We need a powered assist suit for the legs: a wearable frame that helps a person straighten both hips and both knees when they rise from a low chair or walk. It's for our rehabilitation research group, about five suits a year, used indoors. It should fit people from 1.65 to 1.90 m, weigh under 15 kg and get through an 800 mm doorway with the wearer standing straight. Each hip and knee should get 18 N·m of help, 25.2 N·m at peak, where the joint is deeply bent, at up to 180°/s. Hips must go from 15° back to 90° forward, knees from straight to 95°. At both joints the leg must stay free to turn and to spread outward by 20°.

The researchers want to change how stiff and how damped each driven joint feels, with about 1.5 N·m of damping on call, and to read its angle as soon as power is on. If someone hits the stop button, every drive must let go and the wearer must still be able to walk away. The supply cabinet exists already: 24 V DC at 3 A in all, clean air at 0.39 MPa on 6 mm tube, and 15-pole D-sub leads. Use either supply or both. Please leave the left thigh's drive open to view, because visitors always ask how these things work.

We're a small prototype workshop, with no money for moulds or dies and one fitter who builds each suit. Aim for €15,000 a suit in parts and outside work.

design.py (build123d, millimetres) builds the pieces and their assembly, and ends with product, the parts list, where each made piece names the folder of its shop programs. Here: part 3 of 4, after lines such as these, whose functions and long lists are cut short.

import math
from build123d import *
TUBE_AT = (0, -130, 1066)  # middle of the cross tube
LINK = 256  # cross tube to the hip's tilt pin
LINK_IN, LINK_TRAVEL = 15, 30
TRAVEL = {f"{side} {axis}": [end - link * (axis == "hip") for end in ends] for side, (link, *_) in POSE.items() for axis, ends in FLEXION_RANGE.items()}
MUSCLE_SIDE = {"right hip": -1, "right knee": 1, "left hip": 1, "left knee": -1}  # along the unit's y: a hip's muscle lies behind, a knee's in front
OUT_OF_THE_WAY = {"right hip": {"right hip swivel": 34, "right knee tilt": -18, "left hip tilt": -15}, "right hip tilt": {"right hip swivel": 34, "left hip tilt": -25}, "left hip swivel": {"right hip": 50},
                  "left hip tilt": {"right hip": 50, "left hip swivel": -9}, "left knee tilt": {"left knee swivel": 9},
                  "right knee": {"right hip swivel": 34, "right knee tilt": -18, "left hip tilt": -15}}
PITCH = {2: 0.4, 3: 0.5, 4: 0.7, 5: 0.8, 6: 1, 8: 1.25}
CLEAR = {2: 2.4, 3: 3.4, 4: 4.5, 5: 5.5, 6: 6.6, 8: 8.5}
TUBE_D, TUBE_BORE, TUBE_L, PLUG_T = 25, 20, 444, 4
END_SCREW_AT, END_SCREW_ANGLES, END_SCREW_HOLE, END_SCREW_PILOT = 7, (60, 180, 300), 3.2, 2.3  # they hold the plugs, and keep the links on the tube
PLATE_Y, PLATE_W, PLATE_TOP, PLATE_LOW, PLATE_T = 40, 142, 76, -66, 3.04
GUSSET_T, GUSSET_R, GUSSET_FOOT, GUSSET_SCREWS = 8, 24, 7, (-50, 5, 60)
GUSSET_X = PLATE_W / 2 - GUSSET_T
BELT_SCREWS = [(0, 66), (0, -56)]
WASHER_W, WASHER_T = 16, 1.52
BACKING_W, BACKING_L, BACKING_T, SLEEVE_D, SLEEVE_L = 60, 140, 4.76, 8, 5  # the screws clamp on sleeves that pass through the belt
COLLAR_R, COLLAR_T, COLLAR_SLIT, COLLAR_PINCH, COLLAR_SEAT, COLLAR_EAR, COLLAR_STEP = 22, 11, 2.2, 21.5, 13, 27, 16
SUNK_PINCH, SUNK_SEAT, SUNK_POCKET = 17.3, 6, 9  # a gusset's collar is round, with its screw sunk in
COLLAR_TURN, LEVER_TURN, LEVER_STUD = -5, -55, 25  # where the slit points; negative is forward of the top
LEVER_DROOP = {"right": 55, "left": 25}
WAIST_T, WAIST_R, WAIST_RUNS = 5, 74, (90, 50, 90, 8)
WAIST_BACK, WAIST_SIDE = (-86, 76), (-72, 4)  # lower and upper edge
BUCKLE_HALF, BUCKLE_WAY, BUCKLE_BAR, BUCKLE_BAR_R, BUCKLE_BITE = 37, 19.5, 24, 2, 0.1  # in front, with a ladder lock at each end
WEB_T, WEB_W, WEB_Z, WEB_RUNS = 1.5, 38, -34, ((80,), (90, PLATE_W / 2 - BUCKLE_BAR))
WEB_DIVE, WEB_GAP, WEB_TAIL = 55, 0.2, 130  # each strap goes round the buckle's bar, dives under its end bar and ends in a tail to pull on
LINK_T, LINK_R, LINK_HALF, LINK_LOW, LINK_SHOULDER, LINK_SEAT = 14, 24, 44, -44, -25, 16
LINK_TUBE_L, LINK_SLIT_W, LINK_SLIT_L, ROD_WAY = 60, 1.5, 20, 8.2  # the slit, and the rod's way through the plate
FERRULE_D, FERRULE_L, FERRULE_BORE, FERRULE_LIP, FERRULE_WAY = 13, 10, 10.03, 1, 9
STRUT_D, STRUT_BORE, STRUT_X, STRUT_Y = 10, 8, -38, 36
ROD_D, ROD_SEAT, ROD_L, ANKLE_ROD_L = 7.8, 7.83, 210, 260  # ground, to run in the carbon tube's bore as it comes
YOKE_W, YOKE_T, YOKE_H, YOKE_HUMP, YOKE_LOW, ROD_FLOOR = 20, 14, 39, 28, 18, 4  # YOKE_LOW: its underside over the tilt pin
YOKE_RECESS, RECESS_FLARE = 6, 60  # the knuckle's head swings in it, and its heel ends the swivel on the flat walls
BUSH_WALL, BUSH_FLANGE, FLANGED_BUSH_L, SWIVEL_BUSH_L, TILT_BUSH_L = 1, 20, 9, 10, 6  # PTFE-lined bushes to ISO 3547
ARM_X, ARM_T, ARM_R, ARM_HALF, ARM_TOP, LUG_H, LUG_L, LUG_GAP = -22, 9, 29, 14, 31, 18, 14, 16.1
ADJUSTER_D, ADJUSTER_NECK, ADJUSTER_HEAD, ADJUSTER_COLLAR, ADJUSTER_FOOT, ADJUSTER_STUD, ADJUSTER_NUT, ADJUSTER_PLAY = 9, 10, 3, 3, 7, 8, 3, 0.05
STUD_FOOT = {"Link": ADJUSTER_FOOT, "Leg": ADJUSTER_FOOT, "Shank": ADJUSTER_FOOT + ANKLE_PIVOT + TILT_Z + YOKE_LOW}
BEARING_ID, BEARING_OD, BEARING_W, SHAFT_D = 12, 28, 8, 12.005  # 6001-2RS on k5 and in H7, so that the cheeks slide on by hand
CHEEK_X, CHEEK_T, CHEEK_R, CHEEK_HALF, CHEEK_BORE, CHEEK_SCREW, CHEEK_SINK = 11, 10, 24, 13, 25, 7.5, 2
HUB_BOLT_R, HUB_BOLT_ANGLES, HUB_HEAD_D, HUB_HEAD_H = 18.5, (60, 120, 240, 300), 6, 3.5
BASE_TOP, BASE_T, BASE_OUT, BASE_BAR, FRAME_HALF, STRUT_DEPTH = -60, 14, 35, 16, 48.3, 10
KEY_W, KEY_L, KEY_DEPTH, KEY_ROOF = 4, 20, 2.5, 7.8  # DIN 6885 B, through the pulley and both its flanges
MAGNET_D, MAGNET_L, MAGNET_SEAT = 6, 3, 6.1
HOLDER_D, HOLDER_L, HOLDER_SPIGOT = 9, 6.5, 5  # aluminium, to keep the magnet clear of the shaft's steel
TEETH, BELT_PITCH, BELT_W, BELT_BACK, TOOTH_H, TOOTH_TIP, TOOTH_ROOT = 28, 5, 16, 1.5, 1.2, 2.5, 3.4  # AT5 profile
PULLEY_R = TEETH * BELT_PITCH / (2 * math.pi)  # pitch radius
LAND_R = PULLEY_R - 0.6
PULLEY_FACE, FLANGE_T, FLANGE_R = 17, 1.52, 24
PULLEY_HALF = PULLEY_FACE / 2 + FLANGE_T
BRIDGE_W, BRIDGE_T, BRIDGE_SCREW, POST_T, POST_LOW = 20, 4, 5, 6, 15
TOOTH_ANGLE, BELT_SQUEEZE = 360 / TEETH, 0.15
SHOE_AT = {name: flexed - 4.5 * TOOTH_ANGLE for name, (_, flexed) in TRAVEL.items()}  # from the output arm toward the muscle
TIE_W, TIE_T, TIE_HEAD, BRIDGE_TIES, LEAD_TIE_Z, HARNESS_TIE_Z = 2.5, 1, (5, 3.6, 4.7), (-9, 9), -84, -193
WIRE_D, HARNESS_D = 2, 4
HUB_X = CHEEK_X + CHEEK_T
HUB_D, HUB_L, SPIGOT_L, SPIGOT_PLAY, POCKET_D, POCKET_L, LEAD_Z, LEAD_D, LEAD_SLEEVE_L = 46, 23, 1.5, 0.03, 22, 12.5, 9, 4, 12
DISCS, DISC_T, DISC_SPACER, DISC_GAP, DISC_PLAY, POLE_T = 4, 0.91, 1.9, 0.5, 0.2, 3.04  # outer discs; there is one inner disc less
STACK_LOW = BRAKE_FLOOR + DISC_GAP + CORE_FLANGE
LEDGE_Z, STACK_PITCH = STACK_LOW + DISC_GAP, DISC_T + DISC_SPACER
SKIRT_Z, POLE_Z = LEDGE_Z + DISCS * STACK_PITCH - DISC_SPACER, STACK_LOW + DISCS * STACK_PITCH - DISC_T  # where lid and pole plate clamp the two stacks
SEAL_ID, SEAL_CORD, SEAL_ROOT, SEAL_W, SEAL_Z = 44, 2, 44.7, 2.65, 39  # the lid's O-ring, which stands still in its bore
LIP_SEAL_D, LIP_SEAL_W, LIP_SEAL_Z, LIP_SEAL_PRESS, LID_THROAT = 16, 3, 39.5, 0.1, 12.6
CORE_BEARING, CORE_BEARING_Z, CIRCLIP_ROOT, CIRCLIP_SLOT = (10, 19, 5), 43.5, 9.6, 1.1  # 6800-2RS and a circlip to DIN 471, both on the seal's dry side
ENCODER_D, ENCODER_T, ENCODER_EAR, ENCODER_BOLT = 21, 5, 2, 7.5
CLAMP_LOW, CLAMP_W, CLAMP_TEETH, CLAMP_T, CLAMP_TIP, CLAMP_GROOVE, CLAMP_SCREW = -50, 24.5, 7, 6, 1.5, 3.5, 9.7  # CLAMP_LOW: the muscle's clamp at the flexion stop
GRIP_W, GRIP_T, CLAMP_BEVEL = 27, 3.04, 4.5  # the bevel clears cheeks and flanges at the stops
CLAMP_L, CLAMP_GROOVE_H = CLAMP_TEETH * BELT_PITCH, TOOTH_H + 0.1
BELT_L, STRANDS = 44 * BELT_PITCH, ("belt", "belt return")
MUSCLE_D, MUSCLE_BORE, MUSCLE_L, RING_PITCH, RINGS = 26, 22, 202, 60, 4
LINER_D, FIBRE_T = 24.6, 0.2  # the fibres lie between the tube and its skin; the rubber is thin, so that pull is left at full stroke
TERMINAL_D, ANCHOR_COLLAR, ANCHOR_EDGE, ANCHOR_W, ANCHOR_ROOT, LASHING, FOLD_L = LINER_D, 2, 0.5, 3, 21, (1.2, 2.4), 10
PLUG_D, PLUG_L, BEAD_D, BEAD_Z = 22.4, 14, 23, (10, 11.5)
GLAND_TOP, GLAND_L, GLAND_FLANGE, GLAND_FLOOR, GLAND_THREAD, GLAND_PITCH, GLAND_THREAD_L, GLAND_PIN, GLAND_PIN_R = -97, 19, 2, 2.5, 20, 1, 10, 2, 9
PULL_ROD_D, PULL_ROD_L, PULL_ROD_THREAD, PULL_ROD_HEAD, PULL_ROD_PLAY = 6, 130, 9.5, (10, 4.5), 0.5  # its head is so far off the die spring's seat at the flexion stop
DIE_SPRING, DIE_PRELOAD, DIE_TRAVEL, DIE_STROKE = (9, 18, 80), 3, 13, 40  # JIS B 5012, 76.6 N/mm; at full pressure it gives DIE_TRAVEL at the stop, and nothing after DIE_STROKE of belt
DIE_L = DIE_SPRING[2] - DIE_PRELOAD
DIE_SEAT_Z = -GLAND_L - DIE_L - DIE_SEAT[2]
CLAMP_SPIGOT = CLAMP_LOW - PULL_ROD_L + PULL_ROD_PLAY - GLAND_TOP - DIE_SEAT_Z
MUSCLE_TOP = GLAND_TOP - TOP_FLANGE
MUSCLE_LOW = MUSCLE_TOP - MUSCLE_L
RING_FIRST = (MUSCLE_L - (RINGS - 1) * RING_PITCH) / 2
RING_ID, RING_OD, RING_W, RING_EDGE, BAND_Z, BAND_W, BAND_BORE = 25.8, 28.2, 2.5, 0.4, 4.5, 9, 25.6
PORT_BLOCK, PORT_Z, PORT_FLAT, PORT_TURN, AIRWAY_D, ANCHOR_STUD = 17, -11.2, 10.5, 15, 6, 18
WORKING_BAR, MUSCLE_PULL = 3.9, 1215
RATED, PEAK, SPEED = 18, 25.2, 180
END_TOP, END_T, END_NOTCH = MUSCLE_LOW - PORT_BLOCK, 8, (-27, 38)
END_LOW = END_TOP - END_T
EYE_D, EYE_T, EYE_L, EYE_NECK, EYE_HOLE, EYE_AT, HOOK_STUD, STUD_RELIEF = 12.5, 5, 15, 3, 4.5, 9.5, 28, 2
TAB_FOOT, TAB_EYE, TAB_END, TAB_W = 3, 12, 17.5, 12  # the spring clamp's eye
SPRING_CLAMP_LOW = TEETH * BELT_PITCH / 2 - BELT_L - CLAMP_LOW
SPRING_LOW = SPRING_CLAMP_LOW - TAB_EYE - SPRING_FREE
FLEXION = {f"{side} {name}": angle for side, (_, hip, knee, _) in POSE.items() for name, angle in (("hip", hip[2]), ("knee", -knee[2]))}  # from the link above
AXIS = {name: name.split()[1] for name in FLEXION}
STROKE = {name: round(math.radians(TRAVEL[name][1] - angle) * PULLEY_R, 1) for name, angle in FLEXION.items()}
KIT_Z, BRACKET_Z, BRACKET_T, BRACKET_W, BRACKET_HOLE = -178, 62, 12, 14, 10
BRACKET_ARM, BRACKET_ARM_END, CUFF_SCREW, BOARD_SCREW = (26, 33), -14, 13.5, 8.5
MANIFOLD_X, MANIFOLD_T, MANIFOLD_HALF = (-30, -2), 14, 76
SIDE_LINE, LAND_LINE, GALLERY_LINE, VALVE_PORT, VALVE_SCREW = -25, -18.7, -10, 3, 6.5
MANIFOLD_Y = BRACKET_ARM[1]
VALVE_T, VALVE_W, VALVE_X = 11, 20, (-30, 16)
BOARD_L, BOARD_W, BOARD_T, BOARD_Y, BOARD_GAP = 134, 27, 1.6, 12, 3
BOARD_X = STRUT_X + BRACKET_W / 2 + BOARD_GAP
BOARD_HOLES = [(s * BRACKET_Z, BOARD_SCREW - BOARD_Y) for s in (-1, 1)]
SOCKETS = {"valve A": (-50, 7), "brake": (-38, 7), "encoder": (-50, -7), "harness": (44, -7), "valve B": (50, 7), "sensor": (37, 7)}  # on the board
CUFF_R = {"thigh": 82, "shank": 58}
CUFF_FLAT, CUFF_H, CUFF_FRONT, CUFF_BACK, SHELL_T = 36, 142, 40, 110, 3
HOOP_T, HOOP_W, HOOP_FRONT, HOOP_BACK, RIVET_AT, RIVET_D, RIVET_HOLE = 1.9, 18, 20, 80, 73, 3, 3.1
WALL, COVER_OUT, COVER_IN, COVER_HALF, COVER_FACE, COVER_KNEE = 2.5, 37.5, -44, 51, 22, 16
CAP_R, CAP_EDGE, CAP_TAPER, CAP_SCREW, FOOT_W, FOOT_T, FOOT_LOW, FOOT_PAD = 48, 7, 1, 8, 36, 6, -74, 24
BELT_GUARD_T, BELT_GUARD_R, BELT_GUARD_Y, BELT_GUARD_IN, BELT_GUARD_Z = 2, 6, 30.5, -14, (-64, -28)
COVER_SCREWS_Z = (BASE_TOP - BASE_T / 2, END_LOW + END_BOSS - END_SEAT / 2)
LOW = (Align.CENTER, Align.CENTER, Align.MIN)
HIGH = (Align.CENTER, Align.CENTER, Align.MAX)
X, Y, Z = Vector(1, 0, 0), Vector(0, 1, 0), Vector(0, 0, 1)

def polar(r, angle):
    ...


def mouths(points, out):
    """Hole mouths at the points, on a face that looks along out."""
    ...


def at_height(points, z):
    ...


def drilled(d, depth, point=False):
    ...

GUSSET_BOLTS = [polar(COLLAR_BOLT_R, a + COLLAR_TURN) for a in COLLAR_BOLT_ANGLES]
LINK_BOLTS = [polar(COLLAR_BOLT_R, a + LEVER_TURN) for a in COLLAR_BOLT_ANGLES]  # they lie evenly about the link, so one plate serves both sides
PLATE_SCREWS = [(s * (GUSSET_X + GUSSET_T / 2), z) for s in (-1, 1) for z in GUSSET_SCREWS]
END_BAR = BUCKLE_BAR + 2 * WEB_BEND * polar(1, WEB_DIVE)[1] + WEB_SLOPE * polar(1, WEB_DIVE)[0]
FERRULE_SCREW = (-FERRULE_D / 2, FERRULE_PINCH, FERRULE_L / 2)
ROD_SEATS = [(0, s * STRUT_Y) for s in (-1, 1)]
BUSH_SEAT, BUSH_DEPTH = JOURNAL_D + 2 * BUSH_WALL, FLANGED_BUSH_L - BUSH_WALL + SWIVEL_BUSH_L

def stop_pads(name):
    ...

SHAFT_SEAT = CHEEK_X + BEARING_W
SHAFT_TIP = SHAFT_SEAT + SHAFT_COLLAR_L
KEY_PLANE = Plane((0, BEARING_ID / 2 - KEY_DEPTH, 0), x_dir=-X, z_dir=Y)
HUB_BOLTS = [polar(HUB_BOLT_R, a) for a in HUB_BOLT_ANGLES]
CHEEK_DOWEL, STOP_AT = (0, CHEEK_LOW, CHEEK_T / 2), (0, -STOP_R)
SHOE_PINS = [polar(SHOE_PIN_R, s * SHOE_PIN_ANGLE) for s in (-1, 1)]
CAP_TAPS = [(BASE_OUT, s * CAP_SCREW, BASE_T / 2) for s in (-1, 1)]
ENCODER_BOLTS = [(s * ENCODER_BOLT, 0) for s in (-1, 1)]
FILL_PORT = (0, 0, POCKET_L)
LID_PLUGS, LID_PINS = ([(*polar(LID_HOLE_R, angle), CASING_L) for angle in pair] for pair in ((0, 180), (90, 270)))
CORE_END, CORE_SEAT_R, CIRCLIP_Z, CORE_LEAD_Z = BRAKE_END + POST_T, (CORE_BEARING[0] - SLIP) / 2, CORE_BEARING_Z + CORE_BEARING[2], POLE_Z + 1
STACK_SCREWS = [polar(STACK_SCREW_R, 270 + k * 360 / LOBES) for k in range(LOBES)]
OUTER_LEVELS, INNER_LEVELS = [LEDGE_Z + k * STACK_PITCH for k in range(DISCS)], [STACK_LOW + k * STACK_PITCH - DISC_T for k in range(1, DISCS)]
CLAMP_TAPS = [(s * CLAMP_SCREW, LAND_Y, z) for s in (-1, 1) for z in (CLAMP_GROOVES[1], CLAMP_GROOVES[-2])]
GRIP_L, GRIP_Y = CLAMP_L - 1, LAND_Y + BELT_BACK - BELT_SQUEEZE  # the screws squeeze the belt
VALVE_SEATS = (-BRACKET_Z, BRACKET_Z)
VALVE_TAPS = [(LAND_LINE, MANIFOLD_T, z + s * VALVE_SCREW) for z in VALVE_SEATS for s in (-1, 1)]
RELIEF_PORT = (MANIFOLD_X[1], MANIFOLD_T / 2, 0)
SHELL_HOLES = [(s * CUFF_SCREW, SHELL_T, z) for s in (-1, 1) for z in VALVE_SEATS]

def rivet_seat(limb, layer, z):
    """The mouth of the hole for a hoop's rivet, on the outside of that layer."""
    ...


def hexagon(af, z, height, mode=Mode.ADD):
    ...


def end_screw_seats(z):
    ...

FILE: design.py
def make_lever():
    with BuildPart() as lever:
        Cylinder(3, LEVER_STUD, align=HIGH)
        Cylinder(5, 4, align=LOW)
        with Locations((0, 0, 4)):
            Cone(7, 6.2, 16, align=LOW)
        for x, z, w, h in ((0, 14, 4.3, 3.5), (13.5, 17.2, 3.8, 2.9), (29, 24, 4.5, 3.1), (45, 27.2, 4.8, 2.8)):
            with BuildSketch(Plane((x, 0, z), x_dir=Y, z_dir=X)):
                Ellipse(w, h)
        loft()
    return lever.part


def cable_tie(bundle, head):
    """Drawn tight round the bundle's section, with its head standing on the strap at that place, toward +y."""
    with BuildPart() as tie:
        with BuildSketch():
            add(bundle)
            offset(amount=TIE_T)
            add(bundle, mode=Mode.SUBTRACT)
        extrude(amount=TIE_W / 2, both=True)
        with Locations(head):
            Box(*TIE_HEAD, align=(Align.CENTER, Align.MIN, Align.CENTER))
    return tie.part


def make_bridge_tie():
    with BuildSketch() as bundle:
        half = [(BRIDGE_W / 2, 0), (BRIDGE_W / 2, BRIDGE_T), (WIRE_D / 2, BRIDGE_T + WIRE_D)]
        Polygon(*half, *[(-x, y) for x, y in half[::-1]], align=None)
    return cable_tie(bundle.sketch, (BRIDGE_W / 2 - 3, BRIDGE_T + 1.4))


def strut_tie(d):
    """Round a support tube and a cable that lies on its -x side."""
    angle = 180 - math.degrees(math.acos((STRUT_D - d) / (STRUT_D + d)))
    with BuildSketch() as bundle:
        with BuildLine():
            tube = ThreePointArc(*[polar(STRUT_D / 2, a) for a in (-angle, 0, angle)])
            lead = ThreePointArc(*[Vector(-(STRUT_D + d) / 2, 0) + polar(d / 2, a) for a in (angle, 180, -angle)])
            Line(tube @ 1, lead @ 0)
            Line(lead @ 1, tube @ 0)
        make_face()
    return cable_tie(bundle.sketch, (0, STRUT_D / 2 + 0.2))


def make_buckle():
    """+z is away from the wearer. At each end the strap goes round a bar, and the end bar nips its tail."""
    with BuildPart() as buckle:
        with BuildSketch():
            RectangleRounded(2 * BUCKLE_HALF, WEB_W + 8, 3)
            with GridLocations(2 * BUCKLE_HALF, 0, 2, 1):
                Rectangle(2 * (BUCKLE_HALF - BUCKLE_WAY), WEB_W + 1, mode=Mode.SUBTRACT)
            with GridLocations(0, WEB_W + 18, 1, 2):
                Circle(11, mode=Mode.SUBTRACT)
        extrude(amount=4, both=True)
        with BuildSketch(Plane.XZ):
            with GridLocations(2 * BUCKLE_BAR, 0, 2, 1):
                Circle(BUCKLE_BAR_R)
            with Locations(*[(s * (END_BAR + BUCKLE_BAR_R), WEB_T + WEB_GAP - BUCKLE_BITE) for s in (-1, 1)]):
                SlotCenterToCenter(2 * BUCKLE_BAR_R, 2 * BUCKLE_BAR_R)
        extrude(amount=WEB_W / 2 + 1, both=True)
    return buckle.part


def make_pulley():
    with BuildPart() as pulley:
        with BuildSketch():
            Circle(LAND_R - 0.02)
            with PolarLocations(LAND_R, TEETH):
                Polygon((0.2, -1.9), (0.2, 1.9), (-TOOTH_H, 1.35), (-TOOTH_H, -1.35), align=None, mode=Mode.SUBTRACT)
            Circle(BEARING_ID / 2, mode=Mode.SUBTRACT)
            Rectangle(KEY_W, KEY_ROOF, align=(Align.CENTER, Align.MIN), mode=Mode.SUBTRACT)
        extrude(amount=PULLEY_FACE / 2, both=True)
    return pulley.part


def belt_line(name):
    """Middle of the belt's back, from the spring's clamp at -x over the pulley to the muscle's."""
    r = LAND_R + BELT_BACK / 2
    with BuildLine() as line:
        Line((-r, SPRING_CLAMP_LOW + STROKE[name]), (-r, 0))
        ThreePointArc((-r, 0), (0, r), (r, 0))
        Line((r, 0), (r, CLAMP_LOW - STROKE[name]))
    return line.wire()


def laid_belt(name, strand):
    """All four units have the same belt."""
    line, r = belt_line(name), LAND_R + BELT_BACK / 2
    meets, wrap = -SPRING_CLAMP_LOW - STROKE[name], math.pi * PULLEY_R

    def share(at):
        """Of the back's length, at that place on the pitch line."""
        return (at + min(max(at - meets, 0), wrap) * (r / PULLEY_R - 1)) / line.length

    middle = share(meets + PULLEY_R * math.radians(90 + SHOE_AT[name] - FLEXION[name] - TOOTH_ANGLE / 2))
    start, end = (middle, 1) if strand == "muscle" else (0, middle)
    with BuildPart() as belt:
        with BuildSketch():
            trace(line.trim(start, end), BELT_BACK)
            with Locations(*[Plane(line @ t, x_dir=line % t, z_dir=Z) for k in range(BELT_L // BELT_PITCH) for t in [share((k + 0.5) * BELT_PITCH)] if start < t < end]):
                Polygon((-TOOTH_ROOT / 2, 0), (-TOOTH_ROOT / 2, -BELT_BACK / 2), (-TOOTH_TIP / 2, -BELT_BACK / 2 - TOOTH_H), (TOOTH_TIP / 2, -BELT_BACK / 2 - TOOTH_H), (TOOTH_ROOT / 2, -BELT_BACK / 2), (TOOTH_ROOT / 2, 0), align=None)
        extrude(amount=BELT_W / 2, both=True)
    return belt.part


def make_band():
    with BuildPart() as band:
        Cylinder(MUSCLE_D / 2 + 0.8, BAND_W)
        with Locations((0, MUSCLE_D / 2 + 2.5, 0)):
            Box(13, 6, BAND_W)
            Cylinder(3.6, 16, rotation=(0, 90, 0))
        with Locations(Location((10, MUSCLE_D / 2 + 2.5, 0), (0, 90, 0))):
            Cylinder(3, 5)
        Cylinder(BAND_BORE / 2, BAND_W, mode=Mode.SUBTRACT)
    return band.part


def make_encoder():
    with BuildPart() as encoder:
        Cylinder(ENCODER_D / 2, ENCODER_EAR, align=LOW)
        Box(10, 17, ENCODER_T, align=LOW)
        with mouths(ENCODER_BOLTS, -Z):
            drilled(CLEAR[2], ENCODER_EAR)
    return encoder.part


def make_valve():
    with BuildPart() as valve:
        with Locations((VALVE_X[0], 0, 0)):
            Box(MANIFOLD_X[1] - VALVE_X[0], VALVE_W, VALVE_T, align=(Align.MIN, Align.CENTER, Align.MIN))
            Box(VALVE_X[1] - VALVE_X[0], VALVE_W - 4, VALVE_T, align=(Align.MIN, Align.CENTER, Align.MIN))  # the coil
        with mouths([(LAND_LINE, s * VALVE_SCREW) for s in (-1, 1)], -Z):
            drilled(CLEAR[3], VALVE_T)
        with mouths([(SIDE_LINE, 0), (GALLERY_LINE, 0)], -Z):
            drilled(VALVE_PORT, 4)  # ports, each with its O-ring
    return valve.part


FITTING_L, SENSOR_L, HOSE_D = 19, 24, 6


def fitting(thread, thread_l, af, d, length, bore, socket=0):
    with BuildPart() as piece:
        Cylinder(thread / 2, thread_l, align=HIGH)
        hexagon(af, 0, 5)
        Cylinder(d / 2, length, align=LOW)
        chamfer(piece.edges().group_by(Axis.Z)[-1], 0.6)
        with mouths([(0, 0, -thread_l)], -Z):
            drilled(bore, thread_l + 6)
        if socket:
            with mouths([(0, 0, length)], Z):
                drilled(socket + 0.1, length - 4)
    return piece.part


def sleeve_length(travel):
    return travel + 2 * (ADJUSTER_NECK + ADJUSTER_HEAD)


def spanner_flats(z, height):
    with Locations(*[(s * 5, 0, z) for s in (-1, 1)]):
        Box(2, ADJUSTER_D, height, align=LOW, mode=Mode.SUBTRACT)


def adjuster_sleeve(travel):
    """The part of a turnbuckle that is turned: its lower neck is threaded, and its upper one is the swivel."""
    length = sleeve_length(travel)
    with BuildPart() as sleeve:
        Cylinder(ADJUSTER_D / 2, length, align=LOW)
        chamfer(sleeve.edges().filter_by(GeomType.CIRCLE), 0.3)
        spanner_flats(2, 6)
        Hole(3)
        with mouths([(0, 0, ADJUSTER_NECK)], -Z):
            drilled(7.1, travel + 2 * ADJUSTER_HEAD)
        with mouths([(0, 0, length)], Z):
            drilled(6 + 2 * ADJUSTER_PLAY, ADJUSTER_NECK)
    return sleeve.part


def adjuster_stud(length):
    """Its short end is screwed home up to its collar, with thread lock, and it points to -z from there."""
    with BuildPart() as stud_:
        Cylinder(3, ADJUSTER_STUD, align=LOW)
        Cylinder(3, length, align=HIGH)
        Cylinder(ADJUSTER_D / 2, ADJUSTER_COLLAR, align=HIGH)
        spanner_flats(-ADJUSTER_COLLAR, ADJUSTER_COLLAR)
        with Locations((0, 0, -length)):
            Cylinder(3.5, ADJUSTER_HEAD, align=LOW)
    return stud_.part


def adjuster_rod(length):
    """Like the stud, with a hexagon that the sleeve's end bears on."""
    with BuildPart() as piece:
        add(adjuster_stud(length))
        hexagon(8, ADJUSTER_HEAD + ADJUSTER_NECK + ADJUSTER_PLAY - length, ADJUSTER_NUT)
    return piece.part


def make_adjuster_nut():
    with BuildPart() as nut:
        hexagon(10, 0, ADJUSTER_NUT)
        Hole(3)
    return nut.part


def make_plug():
    """D-sub plug, 15 poles, in its hood; the lead comes in at the origin, from +z."""
    with BuildPart() as plug:
        with BuildSketch(Plane.XZ) as hood:
            Polygon((-7, 0), (-14, -10), (-14, -22), (-20, -26), (-20, -44), (20, -44), (20, -26), (14, -22), (14, -10), (7, 0), align=None)
            fillet(hood.vertices(), 1.5)
        extrude(amount=7.5, both=True)
        with BuildSketch(Plane.XY.offset(-44)) as shell:
            Trapezoid(26, 8.5, 80)
            fillet(shell.vertices(), 2)
        extrude(amount=-6)
        with Locations(*[(s * 16.7, 0, -49) for s in (-1, 1)]):
            Cylinder(1.4, 30, align=LOW)
        with Locations(*[(s * 17, 0, -22) for s in (-1, 1)]):
            Cylinder(2.4, 14, align=LOW)  # thumb screws
    return plug.part


# ================================================================ where each copy stands
PLACES, BODIES, JOINS, JOINTS, COUPLES, DRIVES, SPRINGS, STOPS, CABLES, SLINGS, FLOWS, LOADS, TOOLS = {}, {"waist": []}, *([] for _ in range(11))


def on(origin, z=Z, x=None):
    return Location(Plane(Vector(*origin), x_dir=x, z_dir=z))


ACROSS = on((0, 0, 0), X, Y)  # for pieces that are built along z and stand along a joint's axis


def spot(frame, *point):
    return [round(v, 3) for v in (frame * Pos(*point)).position]


def way(frame, direction):
    return [round(v, 6) for v in (frame * Pos(*direction)).position - frame.position]


def put(piece, body, place):
    PLACES.setdefault(piece, []).append(place)
    name = f"{piece}-{len(PLACES[piece])}"
    BODIES.setdefault(body, []).append(name)
    return name


def put_all(piece, body, frame, points, out=Z):
    return [put(piece, body, frame * on(p, out)) for p in points]


def join(how, first, *others):
    JOINS.extend([other, first, how] for other in others)


def joint(name, kind, parent, child, frame, axis, limits, **more):
    JOINTS.append({"name": name, "type": kind, "on": parent, "moves": child, "at": spot(frame, 0, 0, 0), "axis": way(frame, axis), **({"range": [round(v, 2) for v in limits]} if limits else {}),
                   **({"after": OUT_OF_THE_WAY[name]} if name in OUT_OF_THE_WAY else {}), **more})


def step(copies, frame=None, direction=None, travel=30):
    copies = [copies] if isinstance(copies, str) else copies
    return {"put": copies, "from": way(frame, direction), "travel": travel} if frame else {"put": copies}


def moves(copy, frame, *legs):
    return {"put": [copy], "path": [way(frame, leg) for leg in legs]}


def group(name, steps):
    return {"group": name, "steps": steps}


def cable(d, finish, *points):
    """Each point: body, frame, place and heading in that frame."""
    CABLES.append({"d": d, "finish": finish, "through": [[body, spot(frame, *p), way(frame, Vector(*heading).normalized())] for body, frame, p, heading in points]})


def waist():
    w, body = Pos(*TUBE_AT), "waist"
    front = PLATE_Y + PLATE_T
    plate = put("Back plate", body, w * on((0, front, 0), -Y, X))
    gussets = [put("Gusset", body, w * Pos(x, 0, 0) * ACROSS) for x in (GUSSET_X, -GUSSET_X - GUSSET_T)]
    order = [step(plate), step(gussets, w, -Y), step(put_all("Countersunk screw M3x10", body, w, [(x, front, z) for x, z in PLATE_SCREWS], Y), w, Y)]
    tube = put("Cross tube", body, w * Pos(-TUBE_L / 2, 0, 0) * ACROSS)
    pinches = []
    for s in (1, -1):
        seat_ = w * Pos(s * (GUSSET_X - COLLAR_T / 2) - COLLAR_T / 2, 0, 0) * ACROSS * Rot(0, 0, COLLAR_TURN)
        collar = put("Gusset collar", body, seat_)
        bolts = put_all("Button screw M4x16", body, w, [(s * (GUSSET_X + GUSSET_T), y, z) for y, z in GUSSET_BOLTS], s * X)
        order += [step(collar, w, -Y, 60), step(bolts, w, s * X)]
        pinches.append(step(put("Cap screw M5x16", body, seat_ * on((-SUNK_SEAT, SUNK_PINCH, COLLAR_T / 2), -X)), seat_, -X))
        join("clamp", tube, collar)  # all four collars go on with friction paste, and their screws are greased
    order += [step(tube, w, X, 320), *pinches]

    belt = put("Waist belt", body, w * Pos(0, front, 0))
    backing = put("Backing plate", body, w * on((0, front + SLEEVE_L, 0), Y, -X))
    pad = put("Lumbar pad", body, w * on((0, front + SLEEVE_L + BACKING_T, sum(WAIST_BACK) / 2), Y, -X))
    side_x, side_y = PLATE_W / 2 + WAIST_R + WAIST_T + WEB_T, front + WAIST_T + WAIST_R + WAIST_RUNS[1] / 2
    straps = [put("Waist strap", body, w * on((s * side_x, side_y, WEB_Z), s * Z, Y)) for s in (1, -1)]
    buckle = put("Buckle", body, w * on((0, 2 * side_y - front + WEB_T + BUCKLE_BAR_R, WEB_Z), Y, X))
    join("glue", backing, pad)
    join("sew", belt, *straps)
    join("tie", buckle, *straps)
    order += [group("belt", [step(belt), step(buckle, w, Y), {"put": straps, "in_place": "threaded"}]), step("@belt", w, Y, 40),
              step(put_all("Belt sleeve", body, w, [(x, front, z) for x, z in BELT_SCREWS], Y), w, Y), step(backing, w, Y), step([put("Belt washer", body, w * on((x, PLATE_Y, z), -Y, X)) for x, z in BELT_SCREWS], w, -Y, 12),
              step(put_all("Belt screw", body, w, [(x, PLATE_Y - WASHER_T, z) for x, z in BELT_SCREWS], -Y), w, -Y, 14), step(pad, w, Y)]
    return tube, order


def adjuster(name, kind, fixed, body, top, foot, limits):
    """A turnbuckle from the frame at top to the bar at foot, and the slide that it sets by 1 mm a turn. Its lock nut is eased first."""
    turned, low = f"{name} sleeve", foot * Pos(0, 0, YOKE_H + STUD_FOOT[kind] - limits[0])
    rod, stud_ = put(f"{kind} adjuster rod", fixed, top), put(f"{kind} adjuster stud", body, foot * on((0, 0, YOKE_H), -Z, X))
    sleeve, nut = put(f"{kind} adjuster sleeve", turned, low), put(f"{kind} adjuster nut", turned, low * Pos(0, 0, -ADJUSTER_NUT))
    joint(turned, "hinge", fixed, turned, low, Z, [360 * end / PITCH[6] for end in limits], holds_by=[sleeve, stud_])
    joint(name, "slide", fixed, body, foot, -Z, limits)
    COUPLES.append({"follows": name, "drive": turned, "ratio": round(PITCH[6] / 360, 9), "between": [stud_, sleeve]})
    STOPS.extend({"joint": name, "at": end, "between": pair} for end, pair in zip(limits, ([rod, stud_], [sleeve, stud_])))
    return step([rod, sleeve, stud_, nut], top, -Z, 200)


def slide(piece, body, foot):
    bar = put(piece, body, foot)
    steps = [step(bar)]
    if piece == "Yoke":
        bushes = [put("Swivel bush", body, foot * Pos(0, 0, YOKE_RECESS + BUSH_DEPTH - SWIVEL_BUSH_L)), put("Flanged bush", body, foot * on((0, 0, YOKE_RECESS), -Z, X))]
        join("press", bar, *bushes)
        steps += [step(bush, foot, -Z) for bush in bushes]
    rods = put_all("Slide rod" if piece == "Yoke" else "Ankle rod", body, foot, at_height(ROD_SEATS, ROD_FLOOR))
    screws = put_all("Countersunk screw M4x12", body, foot, ROD_SEATS, -Z)
    return bar, [group(body, [*steps, step(rods, foot, Z, 15), step(screws, foot, -Z)]), step("@" + body, foot, -Z, ROD_L if piece == "Yoke" else ANKLE_ROD_L)]


def waist_link(side, s, frame, tube):
    body, lower = f"{side} link", f"{side} link slide"
    plate = put("Link plate", body, frame * Pos(-LINK_T / 2, 0, 0) * ACROSS)
    seat_ = frame * on((-(LINK_T + COLLAR_T + s * COLLAR_T) / 2, 0, 0), s * X, s * Y) * Rot(0, 0, LEVER_TURN)
    collar = put("Lever collar", body, seat_)
    lever = put("Clamp lever", body, seat_ * on((-COLLAR_SEAT, COLLAR_PINCH, COLLAR_T / 2), -X, Z) * Rot(0, 0, -LEVER_DROOP[side]))
    bolts = put_all("Countersunk screw M4x25", body, frame, [(LINK_T / 2, s * y, z) for y, z in LINK_BOLTS], X)
    mouth = LINK_LOW + LINK_SEAT - LINK_TUBE_L
    tubes = put_all("Link tube", body, frame, [(0, y, mouth) for _, y in ROD_SEATS])
    ends = [frame * on((0, k * STRUT_Y, mouth - FERRULE_LIP), Z, -k * X) for k in (-1, 1)]
    ferrules = [put("Ferrule", body, end) for end in ends]
    pinches = [step(put("Cap screw M3x12", body, end * on(FERRULE_SCREW, -X)), end, -X, 16) for end in ends]
    join("glue", plate, *tubes)
    for pair in zip(tubes, ferrules):
        join("clamp", *pair)
    joint(f"{side} link", "hinge", "waist", body, frame, s * X, None, holds_by=[collar, tube])
    foot = frame * Pos(0, 0, YOKE_LOW - LINK)
    setting = adjuster(f"{side} link length", "Link", body, lower, frame * Pos(0, 0, LINK_LOW), foot, (-LINK_IN, LINK_TRAVEL - LINK_IN))
    yoke, sliding = slide("Yoke", lower, foot)
    steps = [step(plate), step(collar, frame, -X), step(bolts, frame, X), step(lever, seat_, -X), step(tubes, frame, -Z), step(ferrules, frame, -Z), *pinches, setting, *sliding]
    end = Pos(*TUBE_AT) * on((s * TUBE_L / 2, 0, 0), s * X, Y)
    plug = put("Tube plug", "waist", end)
    screws = [step(put("Tapping screw", "waist", place), place, Z, 8) for seat_ in end_screw_seats(-END_SCREW_AT) for place in [end * seat_.location]]
    join("press", tube, plug)
    return yoke, foot, [group(body, steps), step("@" + body, frame, X, 100), step(plug, frame, X), *screws]


def brake(name, output, limb, a, u):
    """a and u: the frames of output and limb on the hub's face. The discs are stacked on the core, and go into the casing with their lobes in sight."""
    casing, lid, core = put("Brake casing", limb, u), put("Brake lid", limb, u), put("Brake core", output, a)
    coil, pole = put("Brake coil", output, a * Pos(0, 0, STACK_LOW)), put("Pole plate", output, a * Pos(0, 0, POLE_Z))
    layers = [*[(z, "Outer disc", limb, u) for z in OUTER_LEVELS], *[(z + DISC_T, "Outer spacer", limb, u) for z in OUTER_LEVELS[:-1]],
              *[(z, "Inner disc", output, a) for z in INNER_LEVELS], *[(STACK_LOW + k * STACK_PITCH, "Inner spacer", output, a) for k in range(DISCS)]]
    stack = [put(piece, body, frame * Pos(0, 0, z)) for z, piece, body, frame in sorted(layers, key=lambda layer: layer[0])]
    screws = put_all("Stack screw", output, a, at_height(STACK_SCREWS, POLE_Z + POLE_T))
    o_ring, lip = put("O-ring", limb, u * Pos(0, 0, SEAL_Z)), put("Lip seal", limb, u * Pos(0, 0, LIP_SEAL_Z))
    inner, outer = put("Core bearing inner ring", output, a * Pos(0, 0, CORE_BEARING_Z)), put("Core bearing outer ring", limb, u * Pos(0, 0, CORE_BEARING_Z))
    fluid, encoder = put("Brake fluid", limb, u), put("Encoder", limb, u * on((0, 0, POCKET_L), -Z, X))
    sleeve = put("Lead sleeve", limb, u * on((0, -HUB_D / 2, LEAD_Z), Y))
    join("glue", core, coil)
    join("press", casing, sleeve)
    join("press", lid, lip, outer)
    return [step(casing), group(name + " core", [step(core), *[step(piece, u, Z, 35) for piece in (coil, *stack, pole)], step(screws, u, Z)]), step(f"@{name} core", u, Z, 35),
            group(name + " lid", [step(lid), step(lip, u, Z), step([inner, outer], u, Z), step(o_ring, u, -Z)]), step(f"@{name} lid", u, Z), step(put("Circlip", output, a * Pos(0, 0, CIRCLIP_Z)), u, Z, 12),
            {"put": [fluid], "in_place": "poured"},  # pressed in by a syringe through the floor's port; that is plugged first, and all three plugs have thread sealant
            step(put("Fill plug", limb, u * on(FILL_PORT, -Z)), u, -Z), step(put_all("Countersunk screw M3x10", limb, u, LID_PLUGS), u, Z),
            step(sleeve, u, -Y), step(encoder, u, -Z), step(put_all("Cap screw M2x6", limb, u, at_height(ENCODER_BOLTS, POCKET_L - ENCODER_EAR), -Z), u, -Z)]


def head(name, output, limb, a, u):
    """Shaft and pulley between two cheeks, with the brake on the outer one. a and u: the frames of output and limb, z along the axis."""
    keyed = a * Rot(0, 0, -MUSCLE_SIDE[name] * SHOE_AT[name])
    shaft, pulley, key = put("Shaft", output, keyed), put("Pulley", output, keyed), put("Key", output, keyed * KEY_PLANE.location * Rot(0, 0, 90))
    flanges = [put("Pulley flange", output, keyed * Pos(0, 0, z) * Rot(0, 0, 90)) for z in (PULLEY_FACE / 2, -PULLEY_HALF)]
    holder, magnet = put("Magnet holder", output, a * Pos(0, 0, SHAFT_TIP)), put("Magnet", output, a * Pos(0, 0, SHAFT_TIP + HOLDER_L - MAGNET_L))
    spacers = put_all("Pulley spacer", output, a, [(0, 0, PULLEY_HALF), (0, 0, -CHEEK_X)])
    seats = [(0, 0, CHEEK_X), (0, 0, -SHAFT_SEAT)]
    inner, outer = put_all("Bearing inner ring", output, a, seats), put_all("Bearing outer ring", limb, u, seats)
    cheeks = [put("Cheek", limb, u * on((0, 0, s * CHEEK_X), s * Z, s * X)) for s in (1, -1)]
    stop_pin = put("Dowel 8x16", limb, u * on((*STOP_AT, -CHEEK_X), -Z))
    join("press", shaft, key, *inner)
    join("glue", holder, shaft, magnet)
    join("press", cheeks[1], stop_pin)
    outside = [*brake(name, output, limb, a * Pos(0, 0, HUB_X), u * Pos(0, 0, HUB_X)), step(cheeks[0], u, -Z), step(put_all("Cap screw M3x12", limb, u, at_height(HUB_BOLTS, CHEEK_X + HUB_HEAD_H), -Z), u, -Z)]
    steps = [step(shaft), step([inner[0], outer[0]], u, -Z, 55), step(spacers[0], u, -Z, 50), step(key, keyed, Y), *[step(piece, u, -Z, 50) for piece in (flanges[0], pulley, flanges[1])],
             step(spacers[1], u, -Z), step([inner[1], outer[1]], u, -Z), step(holder, u, Z), step(magnet, u, Z),
             group(name + " cheek", [step(cheeks[1]), step(stop_pin, u, -Z)]), step(f"@{name} cheek", u, -Z), group(name + " brake", outside), step(f"@{name} brake", u, Z)]
    return pulley, stop_pin, group(name + " head", steps)


def stops(name, output, frame, arm, stop_pin, limits):
    """The two pads in the output arm; frame is the arm's own."""
    pads = put_all("Stop pad", output, frame, stop_pads(name))
    join("press", arm, *pads)
    STOPS.extend({"joint": name, "at": end, "between": [pad, stop_pin]} for end, pad in zip(limits, pads if AXIS[name] == "hip" else pads[::-1]))
    return step(pads, frame, -Z, 10)


def belt_end(body, line, low, belt):
    """The grip plate on a belt's end, and the steps that close it once the belt is in: it is slid down into the fork."""
    frame = line * Pos(0, 0, low)
    grip = put("Grip plate", body, frame * on((0, GRIP_Y, CLAMP_L / 2), Y, X))
    screws = put_all("Button screw M3x10", body, frame, [(x, GRIP_Y + GRIP_T, z) for x, _, z in CLAMP_TAPS], Y)
    join("clamp", belt, grip)
    return [moves(grip, frame, (0, 0.4, 0), (0, 0, BASE_TOP + 2 - low), (0, 40, 0)), step(screws, frame, Y)]


def contraction(name, flexion):
    """At that flexion and full pressure: how far the muscle has shortened, and how much of that the die spring has given."""
    stroke = math.radians(TRAVEL[name][1] - flexion) * PULLEY_R
    given = DIE_TRAVEL * max(1 - stroke / DIE_STROKE, 0)
    return stroke + PULL_ROD_PLAY + given, given


def cartridge(name, limb, line, limits):
    """The upper terminal with what it holds, and the clamp that the pull rod ends in. line: the muscle's axis."""
    pulls, seated, belted = f"{name} muscle end", f"{name} spring seat", f"{name} belt end"
    top, jaw = line * Pos(0, 0, GLAND_TOP), line * Pos(0, 0, CLAMP_LOW - STROKE[name])
    shoulder = jaw * Pos(0, 0, -CLAMP_SPIGOT)
    head_ = shoulder * Pos(0, 0, -PULL_ROD_L)
    upper, gland, die = put("Upper terminal", pulls, top), put("Gland", pulls, top), put("Die spring", seated, top * Pos(0, 0, -GLAND_L - DIE_L))
    seat_, take_up = put("Spring seat", seated, top * Pos(0, 0, DIE_SEAT_Z)), put(f"{name.capitalize()} take-up spring", pulls, head_)
    clamp, pull_rod = put("Muscle clamp", belted, jaw), put("Pull rod", belted, shoulder)
    SPRINGS.extend({"copy": copy, "from": [pulls, spot(top, 0, 0, -GLAND_L)], "to": end} for copy, end in ((die, [seated, spot(top, 0, 0, -GLAND_L - DIE_L)]), (take_up, [belted, spot(head_, 0, 0, 0)])))
    extended = limits[AXIS[name] == "knee"]
    joint(pulls, "slide", limb, pulls, top, -Z, (0, contraction(name, TRAVEL[name][0])[0]), holds_by="load", after={**OUT_OF_THE_WAY.get(name, {}), name: extended})
    joint(seated, "slide", pulls, seated, top * Pos(0, 0, DIE_SEAT_Z), Z, (0, DIE_TRAVEL), holds_by="load")
    STOPS.append({"joint": seated, "at": 0, "between": [seat_, upper]})
    inside = [step(pull_rod), *[step(piece, line, Z, PULL_ROD_L + 20) for piece in (take_up, seat_, die)], step(gland, line, Z, 60), step(clamp, line, Z)]
    return upper, [group(name + " rod", inside), step(f"@{name} rod", line, Z, 170)]

def drive(name, output, limb, a, u, s, m, limits, pulley):
    """Muscle on the side m, spring on the other, and the belt between them. The spring's stud and nuts set it just free at the flexion stop."""
    pulls, belted, returns, low = f"{name} muscle end", f"{name} belt end", f"{name} spring end", SPRING_CLAMP_LOW + STROKE[name]
    line, back = (u * Pos(0, k * PULLEY_R, 0) * Rot(0, 0, 90 - 90 * k) for k in (m, -m))
    port = u * Pos(0, m * PULLEY_R, MUSCLE_LOW) * Rot(0, 0, 90 + m * (90 - PORT_TURN))
    tube, fibres, skin = (put(piece, limb, line * Pos(0, 0, MUSCLE_LOW)) for piece in ("Muscle tube", "Fibre layer", "Muscle skin"))
    lower, (upper, loading) = put("Lower terminal", limb, port), cartridge(name, limb, line, limits)
    rings = [put("Muscle ring", limb if k else pulls, line * Pos(0, 0, MUSCLE_TOP - RING_FIRST - k * RING_PITCH)) for k in range(RINGS)]
    ends = ((pulls, MUSCLE_TOP, Z), (limb, MUSCLE_LOW, -Z))
    bands = [put("Clamp band", body, line * Pos(0, 0, z - BAND_Z * out.Z)) for body, z, out in ends]
    lashings = [put("Lashing", body, line * on((0, 0, z + (ANCHOR_COLLAR + FIBRE_T) * out.Z), out)) for body, z, out in ends]
    inlet = put("Small fitting", limb, port * on((0, PORT_FLAT, PORT_Z), Y, X))
    belt = [put(f"{name.capitalize()} {strand}", limb, line * Pos(0, -PULLEY_R, 0) * ACROSS) for strand in STRANDS]
    clamp = put("Spring clamp", returns, back * Pos(0, 0, low))
    closing = [*belt_end(belted, line, CLAMP_LOW - STROKE[name], belt[0]), *belt_end(returns, back, low, belt[1])]
    crown = a * ACROSS * Rot(0, 0, 90 - m * SHOE_AT[name])
    shoe, pins = put("Belt shoe", output, crown), put_all("Dowel 3x20", output, crown, at_height(SHOE_PINS, -KEY_L / 2))
    closing += [step(shoe, crown, X, 10), step(pins, crown, -Z, 35)]
    join("press", shoe, *pins)
    join("clamp", shoe, *belt)
    thin = put("Thin nut", limb, back * Pos(0, 0, END_TOP))
    nuts = [put("Nut", limb, f * on((0, 0, END_LOW), -Z, X)) for f in (line, back)]
    spring, eye = put(f"{name.capitalize()} spring", limb, back * Pos(0, 0, SPRING_LOW) * Rot(0, 0, 90)), put("Spring eye", limb, back * Pos(0, 0, SPRING_LOW - EYE_AT))
    join("press", skin, *rings)
    join("glue", fibres, tube, skin)
    join("clamp", tube, upper, lower)
    join("clamp", skin, *bands)
    join("tie", fibres, *lashings)
    SPRINGS.append({"copy": spring, "from": [limb, spot(back, 0, 0, SPRING_LOW)], "to": [returns, spot(back, 0, 0, low - TAB_EYE)]})
    SLINGS.extend([*[[layer, limb, pulls] for layer in (tube, fibres, skin)], [belt[0], belted, output], [belt[1], output, returns]])  # the muscle swells and shortens, and the belt winds on the pulley
    for body, frame, side in ((belted, line * Pos(0, 0, CLAMP_LOW - STROKE[name]), -1), (returns, back * Pos(0, 0, low), 1)):
        ratio = side * m * s * math.radians(PULLEY_R)
        joint(body, "slide", limb, body, frame, Z, sorted(ratio * v for v in limits))
        COUPLES.append({"follows": body, "drive": name, "ratio": round(ratio, 4), "cable": True})
    cords, plane = belt_line(name), line * Pos(BELT_W / 4, -PULLEY_R, 0) * ACROSS
    shares = [(CLAMP_L + k * (cords.length - 2 * CLAMP_L) / 16) / cords.length for k in range(17)]
    cable(0.5, "steel", *[(body, plane, tuple(cords @ t), tuple(cords % t)) for body, t in zip([returns, *[limb] * 15, belted], shares)])
    FLOWS.append({"of": "air", "bar": WORKING_BAR, "in": spot(u, GALLERY_LINE, -m * (MANIFOLD_Y + MANIFOLD_T / 2), KIT_Z), "out": spot(line, 0, 0, MUSCLE_LOW + 2 * PLUG_L), "bore": 2.5})
    # The muscle only extends the joint, with this torque in deep flexion and less toward straight; spring and wearer bend it, and the wearer lifts the leg. The brake damps, and holds nothing
    # Muscle, belt and pulley are the joint's actuator, from the muscle's anchor on the limb to the pulley on the link above.
    DRIVES.append({"joint": name, "by": [lower, pulley], "rated": RATED, "peak": PEAK, "speed": SPEED, "brake": False})
    LOADS.extend([{"joint": name, "newton_metres": round(MUSCLE_PULL * PULLEY_R / 1000)}, {"on": lower, "newtons": MUSCLE_PULL, "way": way(u, Z)}])
    muscle = [step(upper), *loading, step(tube, u, -Z, 170), step(lower, u, -Z), {"put": [fibres], "in_place": "wound"}, {"put": lashings, "in_place": "tied"},
              *[step(piece, u, -Z, MUSCLE_L + 50) for piece in (skin, bands[0], *rings, bands[1])], step(inlet, port, Y)]
    hanger = [step(eye), step(thin, u, -Z), step(spring, u, Z), step(clamp, u, Z)]  # the hooks are turned into their eyes, and all is fitted at full flexion, with the spring free
    # To change a muscle or spring, only its nut and grip plate come off: it is lifted out of the end plate and swung out sideways.
    first = [group(name + " spring", hanger), step(f"@{name} spring", u, -Z, 60), group(name + " muscle", muscle), step(f"@{name} muscle", u, -Z, 60)]
    return port, first, [step(nuts, u, -Z), {"put": belt, "in_place": "wound"}, *closing]


def valves_and_board(name, limb, u, kit, m):
    manifold = put("Manifold", limb, kit * Pos(0, MANIFOLD_Y, 0))
    face, middle = MANIFOLD_Y + MANIFOLD_T, -m * (MANIFOLD_Y + MANIFOLD_T / 2)
    valves = [put(kind, limb, kit * on((0, face, -m * z), Y, X)) for kind, z in zip(("Fill valve", "Vent valve"), VALVE_SEATS)]
    screws = put_all("Cap screw M3x16", limb, kit, [(x, face + VALVE_T, z) for x, _, z in VALVE_TAPS], Y)
    ends = {piece: put(piece, limb, u * on((x, middle, KIT_Z + end * MANIFOLD_HALF), end * Z, X))
            for piece, x, end in (("Pressure sensor", GALLERY_LINE, 1), ("Silencer", SIDE_LINE, 1), ("Large fitting", GALLERY_LINE, -1), ("Small fitting", SIDE_LINE, -1))}
    relief = put("Relief valve", limb, kit * Pos(0, MANIFOLD_Y, 0) * on(RELIEF_PORT, X, Y))
    block = [step(manifold), step(valves, kit, Y), step(screws, kit, Y), step(relief, kit, X), step(ends["Silencer"], u, Z), step([ends["Large fitting"], ends["Small fitting"]], u, -Z)]
    seats = [(BOARD_X - BOARD_GAP, BOARD_SCREW, z) for z in VALVE_SEATS]
    board = kit * on((BOARD_X, BOARD_Y, 0), X, -Z)
    steps = [group(name + " valves", block), step(f"@{name} valves", kit, Y, 40), step(put_all("Cap screw M4x16", limb, kit, [(LAND_LINE, BRACKET_ARM[0], z) for z in VALVE_SEATS], -Y), kit, -Y, 20),
             step(put_all("Board spacer", limb, kit, seats, X), kit, -Y, 70), step(put("Driver board", limb, board), kit, -Y, 80),
             step(put_all("Cap screw M3x12", limb, board, at_height(BOARD_HOLES, BOARD_T)), kit, X, 14)]
    return board, steps, step(ends["Pressure sensor"], u, Z, 12)


def cuff(kind, limb, u, rear):
    c = u * on((STRUT_X - BRACKET_W / 2, 0, KIT_Z), rear * Z, rear * Y)
    hoops = [put(f"{kind} hoop", limb, c * Pos(0, 0, z)) for z in VALVE_SEATS]
    shell, pad = put(f"{kind} shell", limb, c * Pos(0, HOOP_T, 0)), put(f"{kind} pad", limb, c * Pos(0, HOOP_T + SHELL_T, 0))
    medial = 2 * CUFF_R[kind.lower()] - HOOP_T + WEB_T
    strap, hooks = (put(f"{kind} {layer}", limb, c * Pos(0, y, 0) * Rot(0, 0, 180)) for layer, y in (("strap", medial), ("hook strap", medial + WEB_T)))
    screws = put_all("Countersunk screw M4x12", limb, c * Pos(0, HOOP_T, 0), SHELL_HOLES, Y)
    seats = [c * rivet_seat(kind.lower(), "hoop", z).location for z in VALVE_SEATS]
    rivets = [step(put("Rivet", limb, place), place, Z, 10) for place in seats]
    join("glue", shell, *hoops, pad, strap, hooks)  # the strap at the rear edge and the hook strap at the front; they close on each other
    return [group(limb + " cuff", [step(shell), step(hoops, c, -Y, 80), *rivets]), step(f"@{limb} cuff", c, Y), step(screws, c, Y, 15), step(pad, u, -Z, 250), *[{"put": [piece], "in_place": "wound"} for piece in (strap, hooks)]]


def covers(kind, limb, u, m):
    cover = put("Cover" if m < 0 else "Mirrored cover", limb, u)
    steps = [step(cover, u, X, 100)]
    for k in (-1, 1):
        steps.append(step(put_all("Button screw M3x8", limb, u, [(STRUT_X, k * COVER_HALF, z) for z in COVER_SCREWS_Z], k * Y), u, k * Y, 10))
    cap_ = put("Hip cap" if kind == "Thigh" else "Knee cap", limb, u * ACROSS)
    return [*steps, step(cap_, u, X, 100), step(put_all("Button screw M3x16", limb, u, [(COVER_OUT + FOOT_T, y, COVER_SCREWS_Z[0]) for _, y, _ in CAP_TAPS], X), u, X, 15)]


def belt_guard(limb, u):
    """It takes the two threads that hold the cap on the other units."""
    face = BASE_OUT + BELT_GUARD_T
    guard = put("Belt guard", limb, u * on((face, 0, 0), Z, Y))
    return [step(guard, u, X, 100), step(put_all("Button screw M3x8", limb, u, [(face, y, COVER_SCREWS_Z[0]) for _, y, _ in CAP_TAPS], X), u, X, 15)]


def leads(output, limb, a, u, kit, board, port, m, rear, plug, cuff_r, swing):
    f = -m  # the spring's side
    def at(x, y, z, *heading):
        return limb, u, (x, y, z), heading

    def into(socket):
        """The last bend of a lead that comes down from the head, on the side away from the swollen muscle, and the socket that it ends in."""
        x, y, z = (u.inverse() * board * Pos(*SOCKETS[socket], BOARD_T)).position
        return at(x + 13, f * max(f * y, 8), z + 9, 0, 0, -1), at(x + 5, y, z, -1, 0, 0)

    gallery = f * (MANIFOLD_Y + MANIFOLD_T / 2)
    cable(HOSE_D, "black plastic", at(GALLERY_LINE, gallery, KIT_Z - MANIFOLD_HALF - FITTING_L, 0, 0, -1), at(-11, gallery, -296, 0, 0, -1), at(-12, f * 21, -317, 0.1, m, 0),
          (limb, port, (0, PORT_FLAT + FITTING_L, PORT_Z), (0, -1, 0)))
    # The supply's pigtail is stowed in a loop on the cuff.
    cable(HOSE_D, "white plastic", at(SIDE_LINE, gallery, KIT_Z - MANIFOLD_HALF - FITTING_L, 0, 0, -1), at(-42, f * 44.8, -291, -1, 0, 0), at(-60, f * 47, -276, 0, 0, 1), at(-48.5, f * 55, -236, 0, 0, 1), at(-48.5, f * 55, -146, 0, 0, 1),
          at(-52, f * 73, -126, -0.2, f, 0), at(-57, f * 91, -146, 0, 0, -1), at(-60, f * (cuff_r + 28), -204, -0.1, 0, -1), at(-80, f * (cuff_r + 28), -226, -1, 0, 0), at(-100, f * (cuff_r + 26), -204, 0, 0, 1), at(-92, f * (cuff_r + 23), -166, 0.4, 0, 1))
    # Socket A always feeds the fill valve, which is the lower one. Where the board has A at the top, both pairs of wires run along it to the far end.
    for end, socket in ((m, "valve A"), (-m, "valve B")):
        for k, colour in ((0.7, "red plastic"), (-0.7, "brown plastic")):
            lane = -21 + 1.5 * end + k
            near = [(-17, 24, 49, 0, 1, 0), (-24, 29, 48, -1, 0, 0)] if m > 0 else [(-16, 24, -45, 0, 1, 0.7), (lane, 30.5, -30, 0, 0, 1), (lane, 30.5, 36, 0, 0, 1), (-26, 30, 47, -1, 0, 0.3)]
            run = (*near, (-31.5, 35, 48, 0, 1, 0), (-37, 48, 54, -0.2, 0.6, 1), (VALVE_X[0], 53, BRACKET_Z, 1, 0, 0))
            cable(1.3, colour, (limb, board * Pos(-k, 0, 0), (*SOCKETS[socket], BOARD_T + 5), (0, 0, 1)), *[(limb, kit, (x, y, end * z + k), (dx, dy, end * dz)) for x, y, z, dx, dy, dz in run])
    cable(WIRE_D, "grey plastic", at(GALLERY_LINE, gallery, KIT_Z + MANIFOLD_HALF + SENSOR_L, 0, 0, 1), at(-16, f * 36, -70, -1, m * 0.7, 0), at(-21, f * 28, -82, 0, m * 0.4, -1), at(-17, f * 13, -112, 0, 0, -1), *into("sensor"))
    cable(WIRE_D, "orange plastic", at(HUB_X + LEAD_Z, 0, -8.5, 0, 0, -1), at(HUB_X + LEAD_Z, 0, -24, 0, 0, -1), at(27, f * 17, -56, 0, 0, -1), at(25, f * 17, -76, -0.3, 0, -1),
          at(4, f * 2, -98, -1, 0, -0.5), at(-14, f * 7, -114, 0, f * 0.2, -1), *into("encoder"))
    # The brake's lead is tied along the bridge, crosses the joint in a slack bow beside the output arm, and is tied again on the rear support tube.
    top, tied = ARM_TOP + BRIDGE_T + WIRE_D / 2, STRUT_X + (STRUT_D + WIRE_D) / 2
    over = (((HUB_X + CORE_END, 0, 0), X), ((85, 0, 8), Z), ((85, 0, 29), Z), ((77, 0, top + 0.5), -X), *[((x, 0, top), -X) for x in BRIDGE_TIES[::-1]], ((-20, rear * 10, top + 1), (-0.6, rear, 0)), ((-31, rear * 19, 35), (-1, rear * 0.3, -0.6)), ((-35, rear * 21, 22), -Z))
    cable(WIRE_D, "white plastic", *[(output, a, p, h) for p, h in over], at(-34, rear * (42 + abs(swing) / 2), -24, 0, 0, -1), at(-25, rear * 31, -56, 0, 0, -1), at(tied, rear * STRUT_Y, LEAD_TIE_Z, 0, 0, -1),
          at(-25, rear * 24, -100, 0.3, -rear, -0.5), at(-17, f * 9, -116, 0, 0, -1), *into("brake"))
    # The harness goes round the board's edge on the spring's side, and is tied on the rear support tube before it leaves.
    x, y, z = (u.inverse() * board * Pos(*SOCKETS["harness"], BOARD_T)).position
    level, tied = KIT_Z + 4, STRUT_X - (STRUT_D + HARNESS_D) / 2
    behind = [] if rear == f else [at(-43.5, f * 14, level, 0, m, 0), at(-44, m * 22, level - 2, 0, m, -0.3)]
    cable(HARNESS_D, "black rubber", at(x + 5, y, z, 1, f * 0.7, f * 0.5), at(-15, f * 21, level - f * 18, 0, f * 0.5, f), at(-30, f * 28.3, level, -1, 0, 0), *behind, at(tied, rear * STRUT_Y, HARNESS_TIE_Z, 0, 0, -1),
          at(-47, (u.inverse() * plug).position.Y - rear * 12, -219, 0, rear, -0.8), (f"{limb} plug", plug, (0, 0, 0), (0, 0, -1)))
    ties = [put("Bridge tie", output, a * Pos(x, 0, ARM_TOP) * ACROSS) for x in BRIDGE_TIES]
    ties += [put(kind, limb, u * on((STRUT_X, rear * STRUT_Y, z), k * rear * Z, k * X)) for kind, z, k in (("Lead tie", LEAD_TIE_Z, -1), ("Harness tie", HARNESS_TIE_Z, 1))]
    return ties
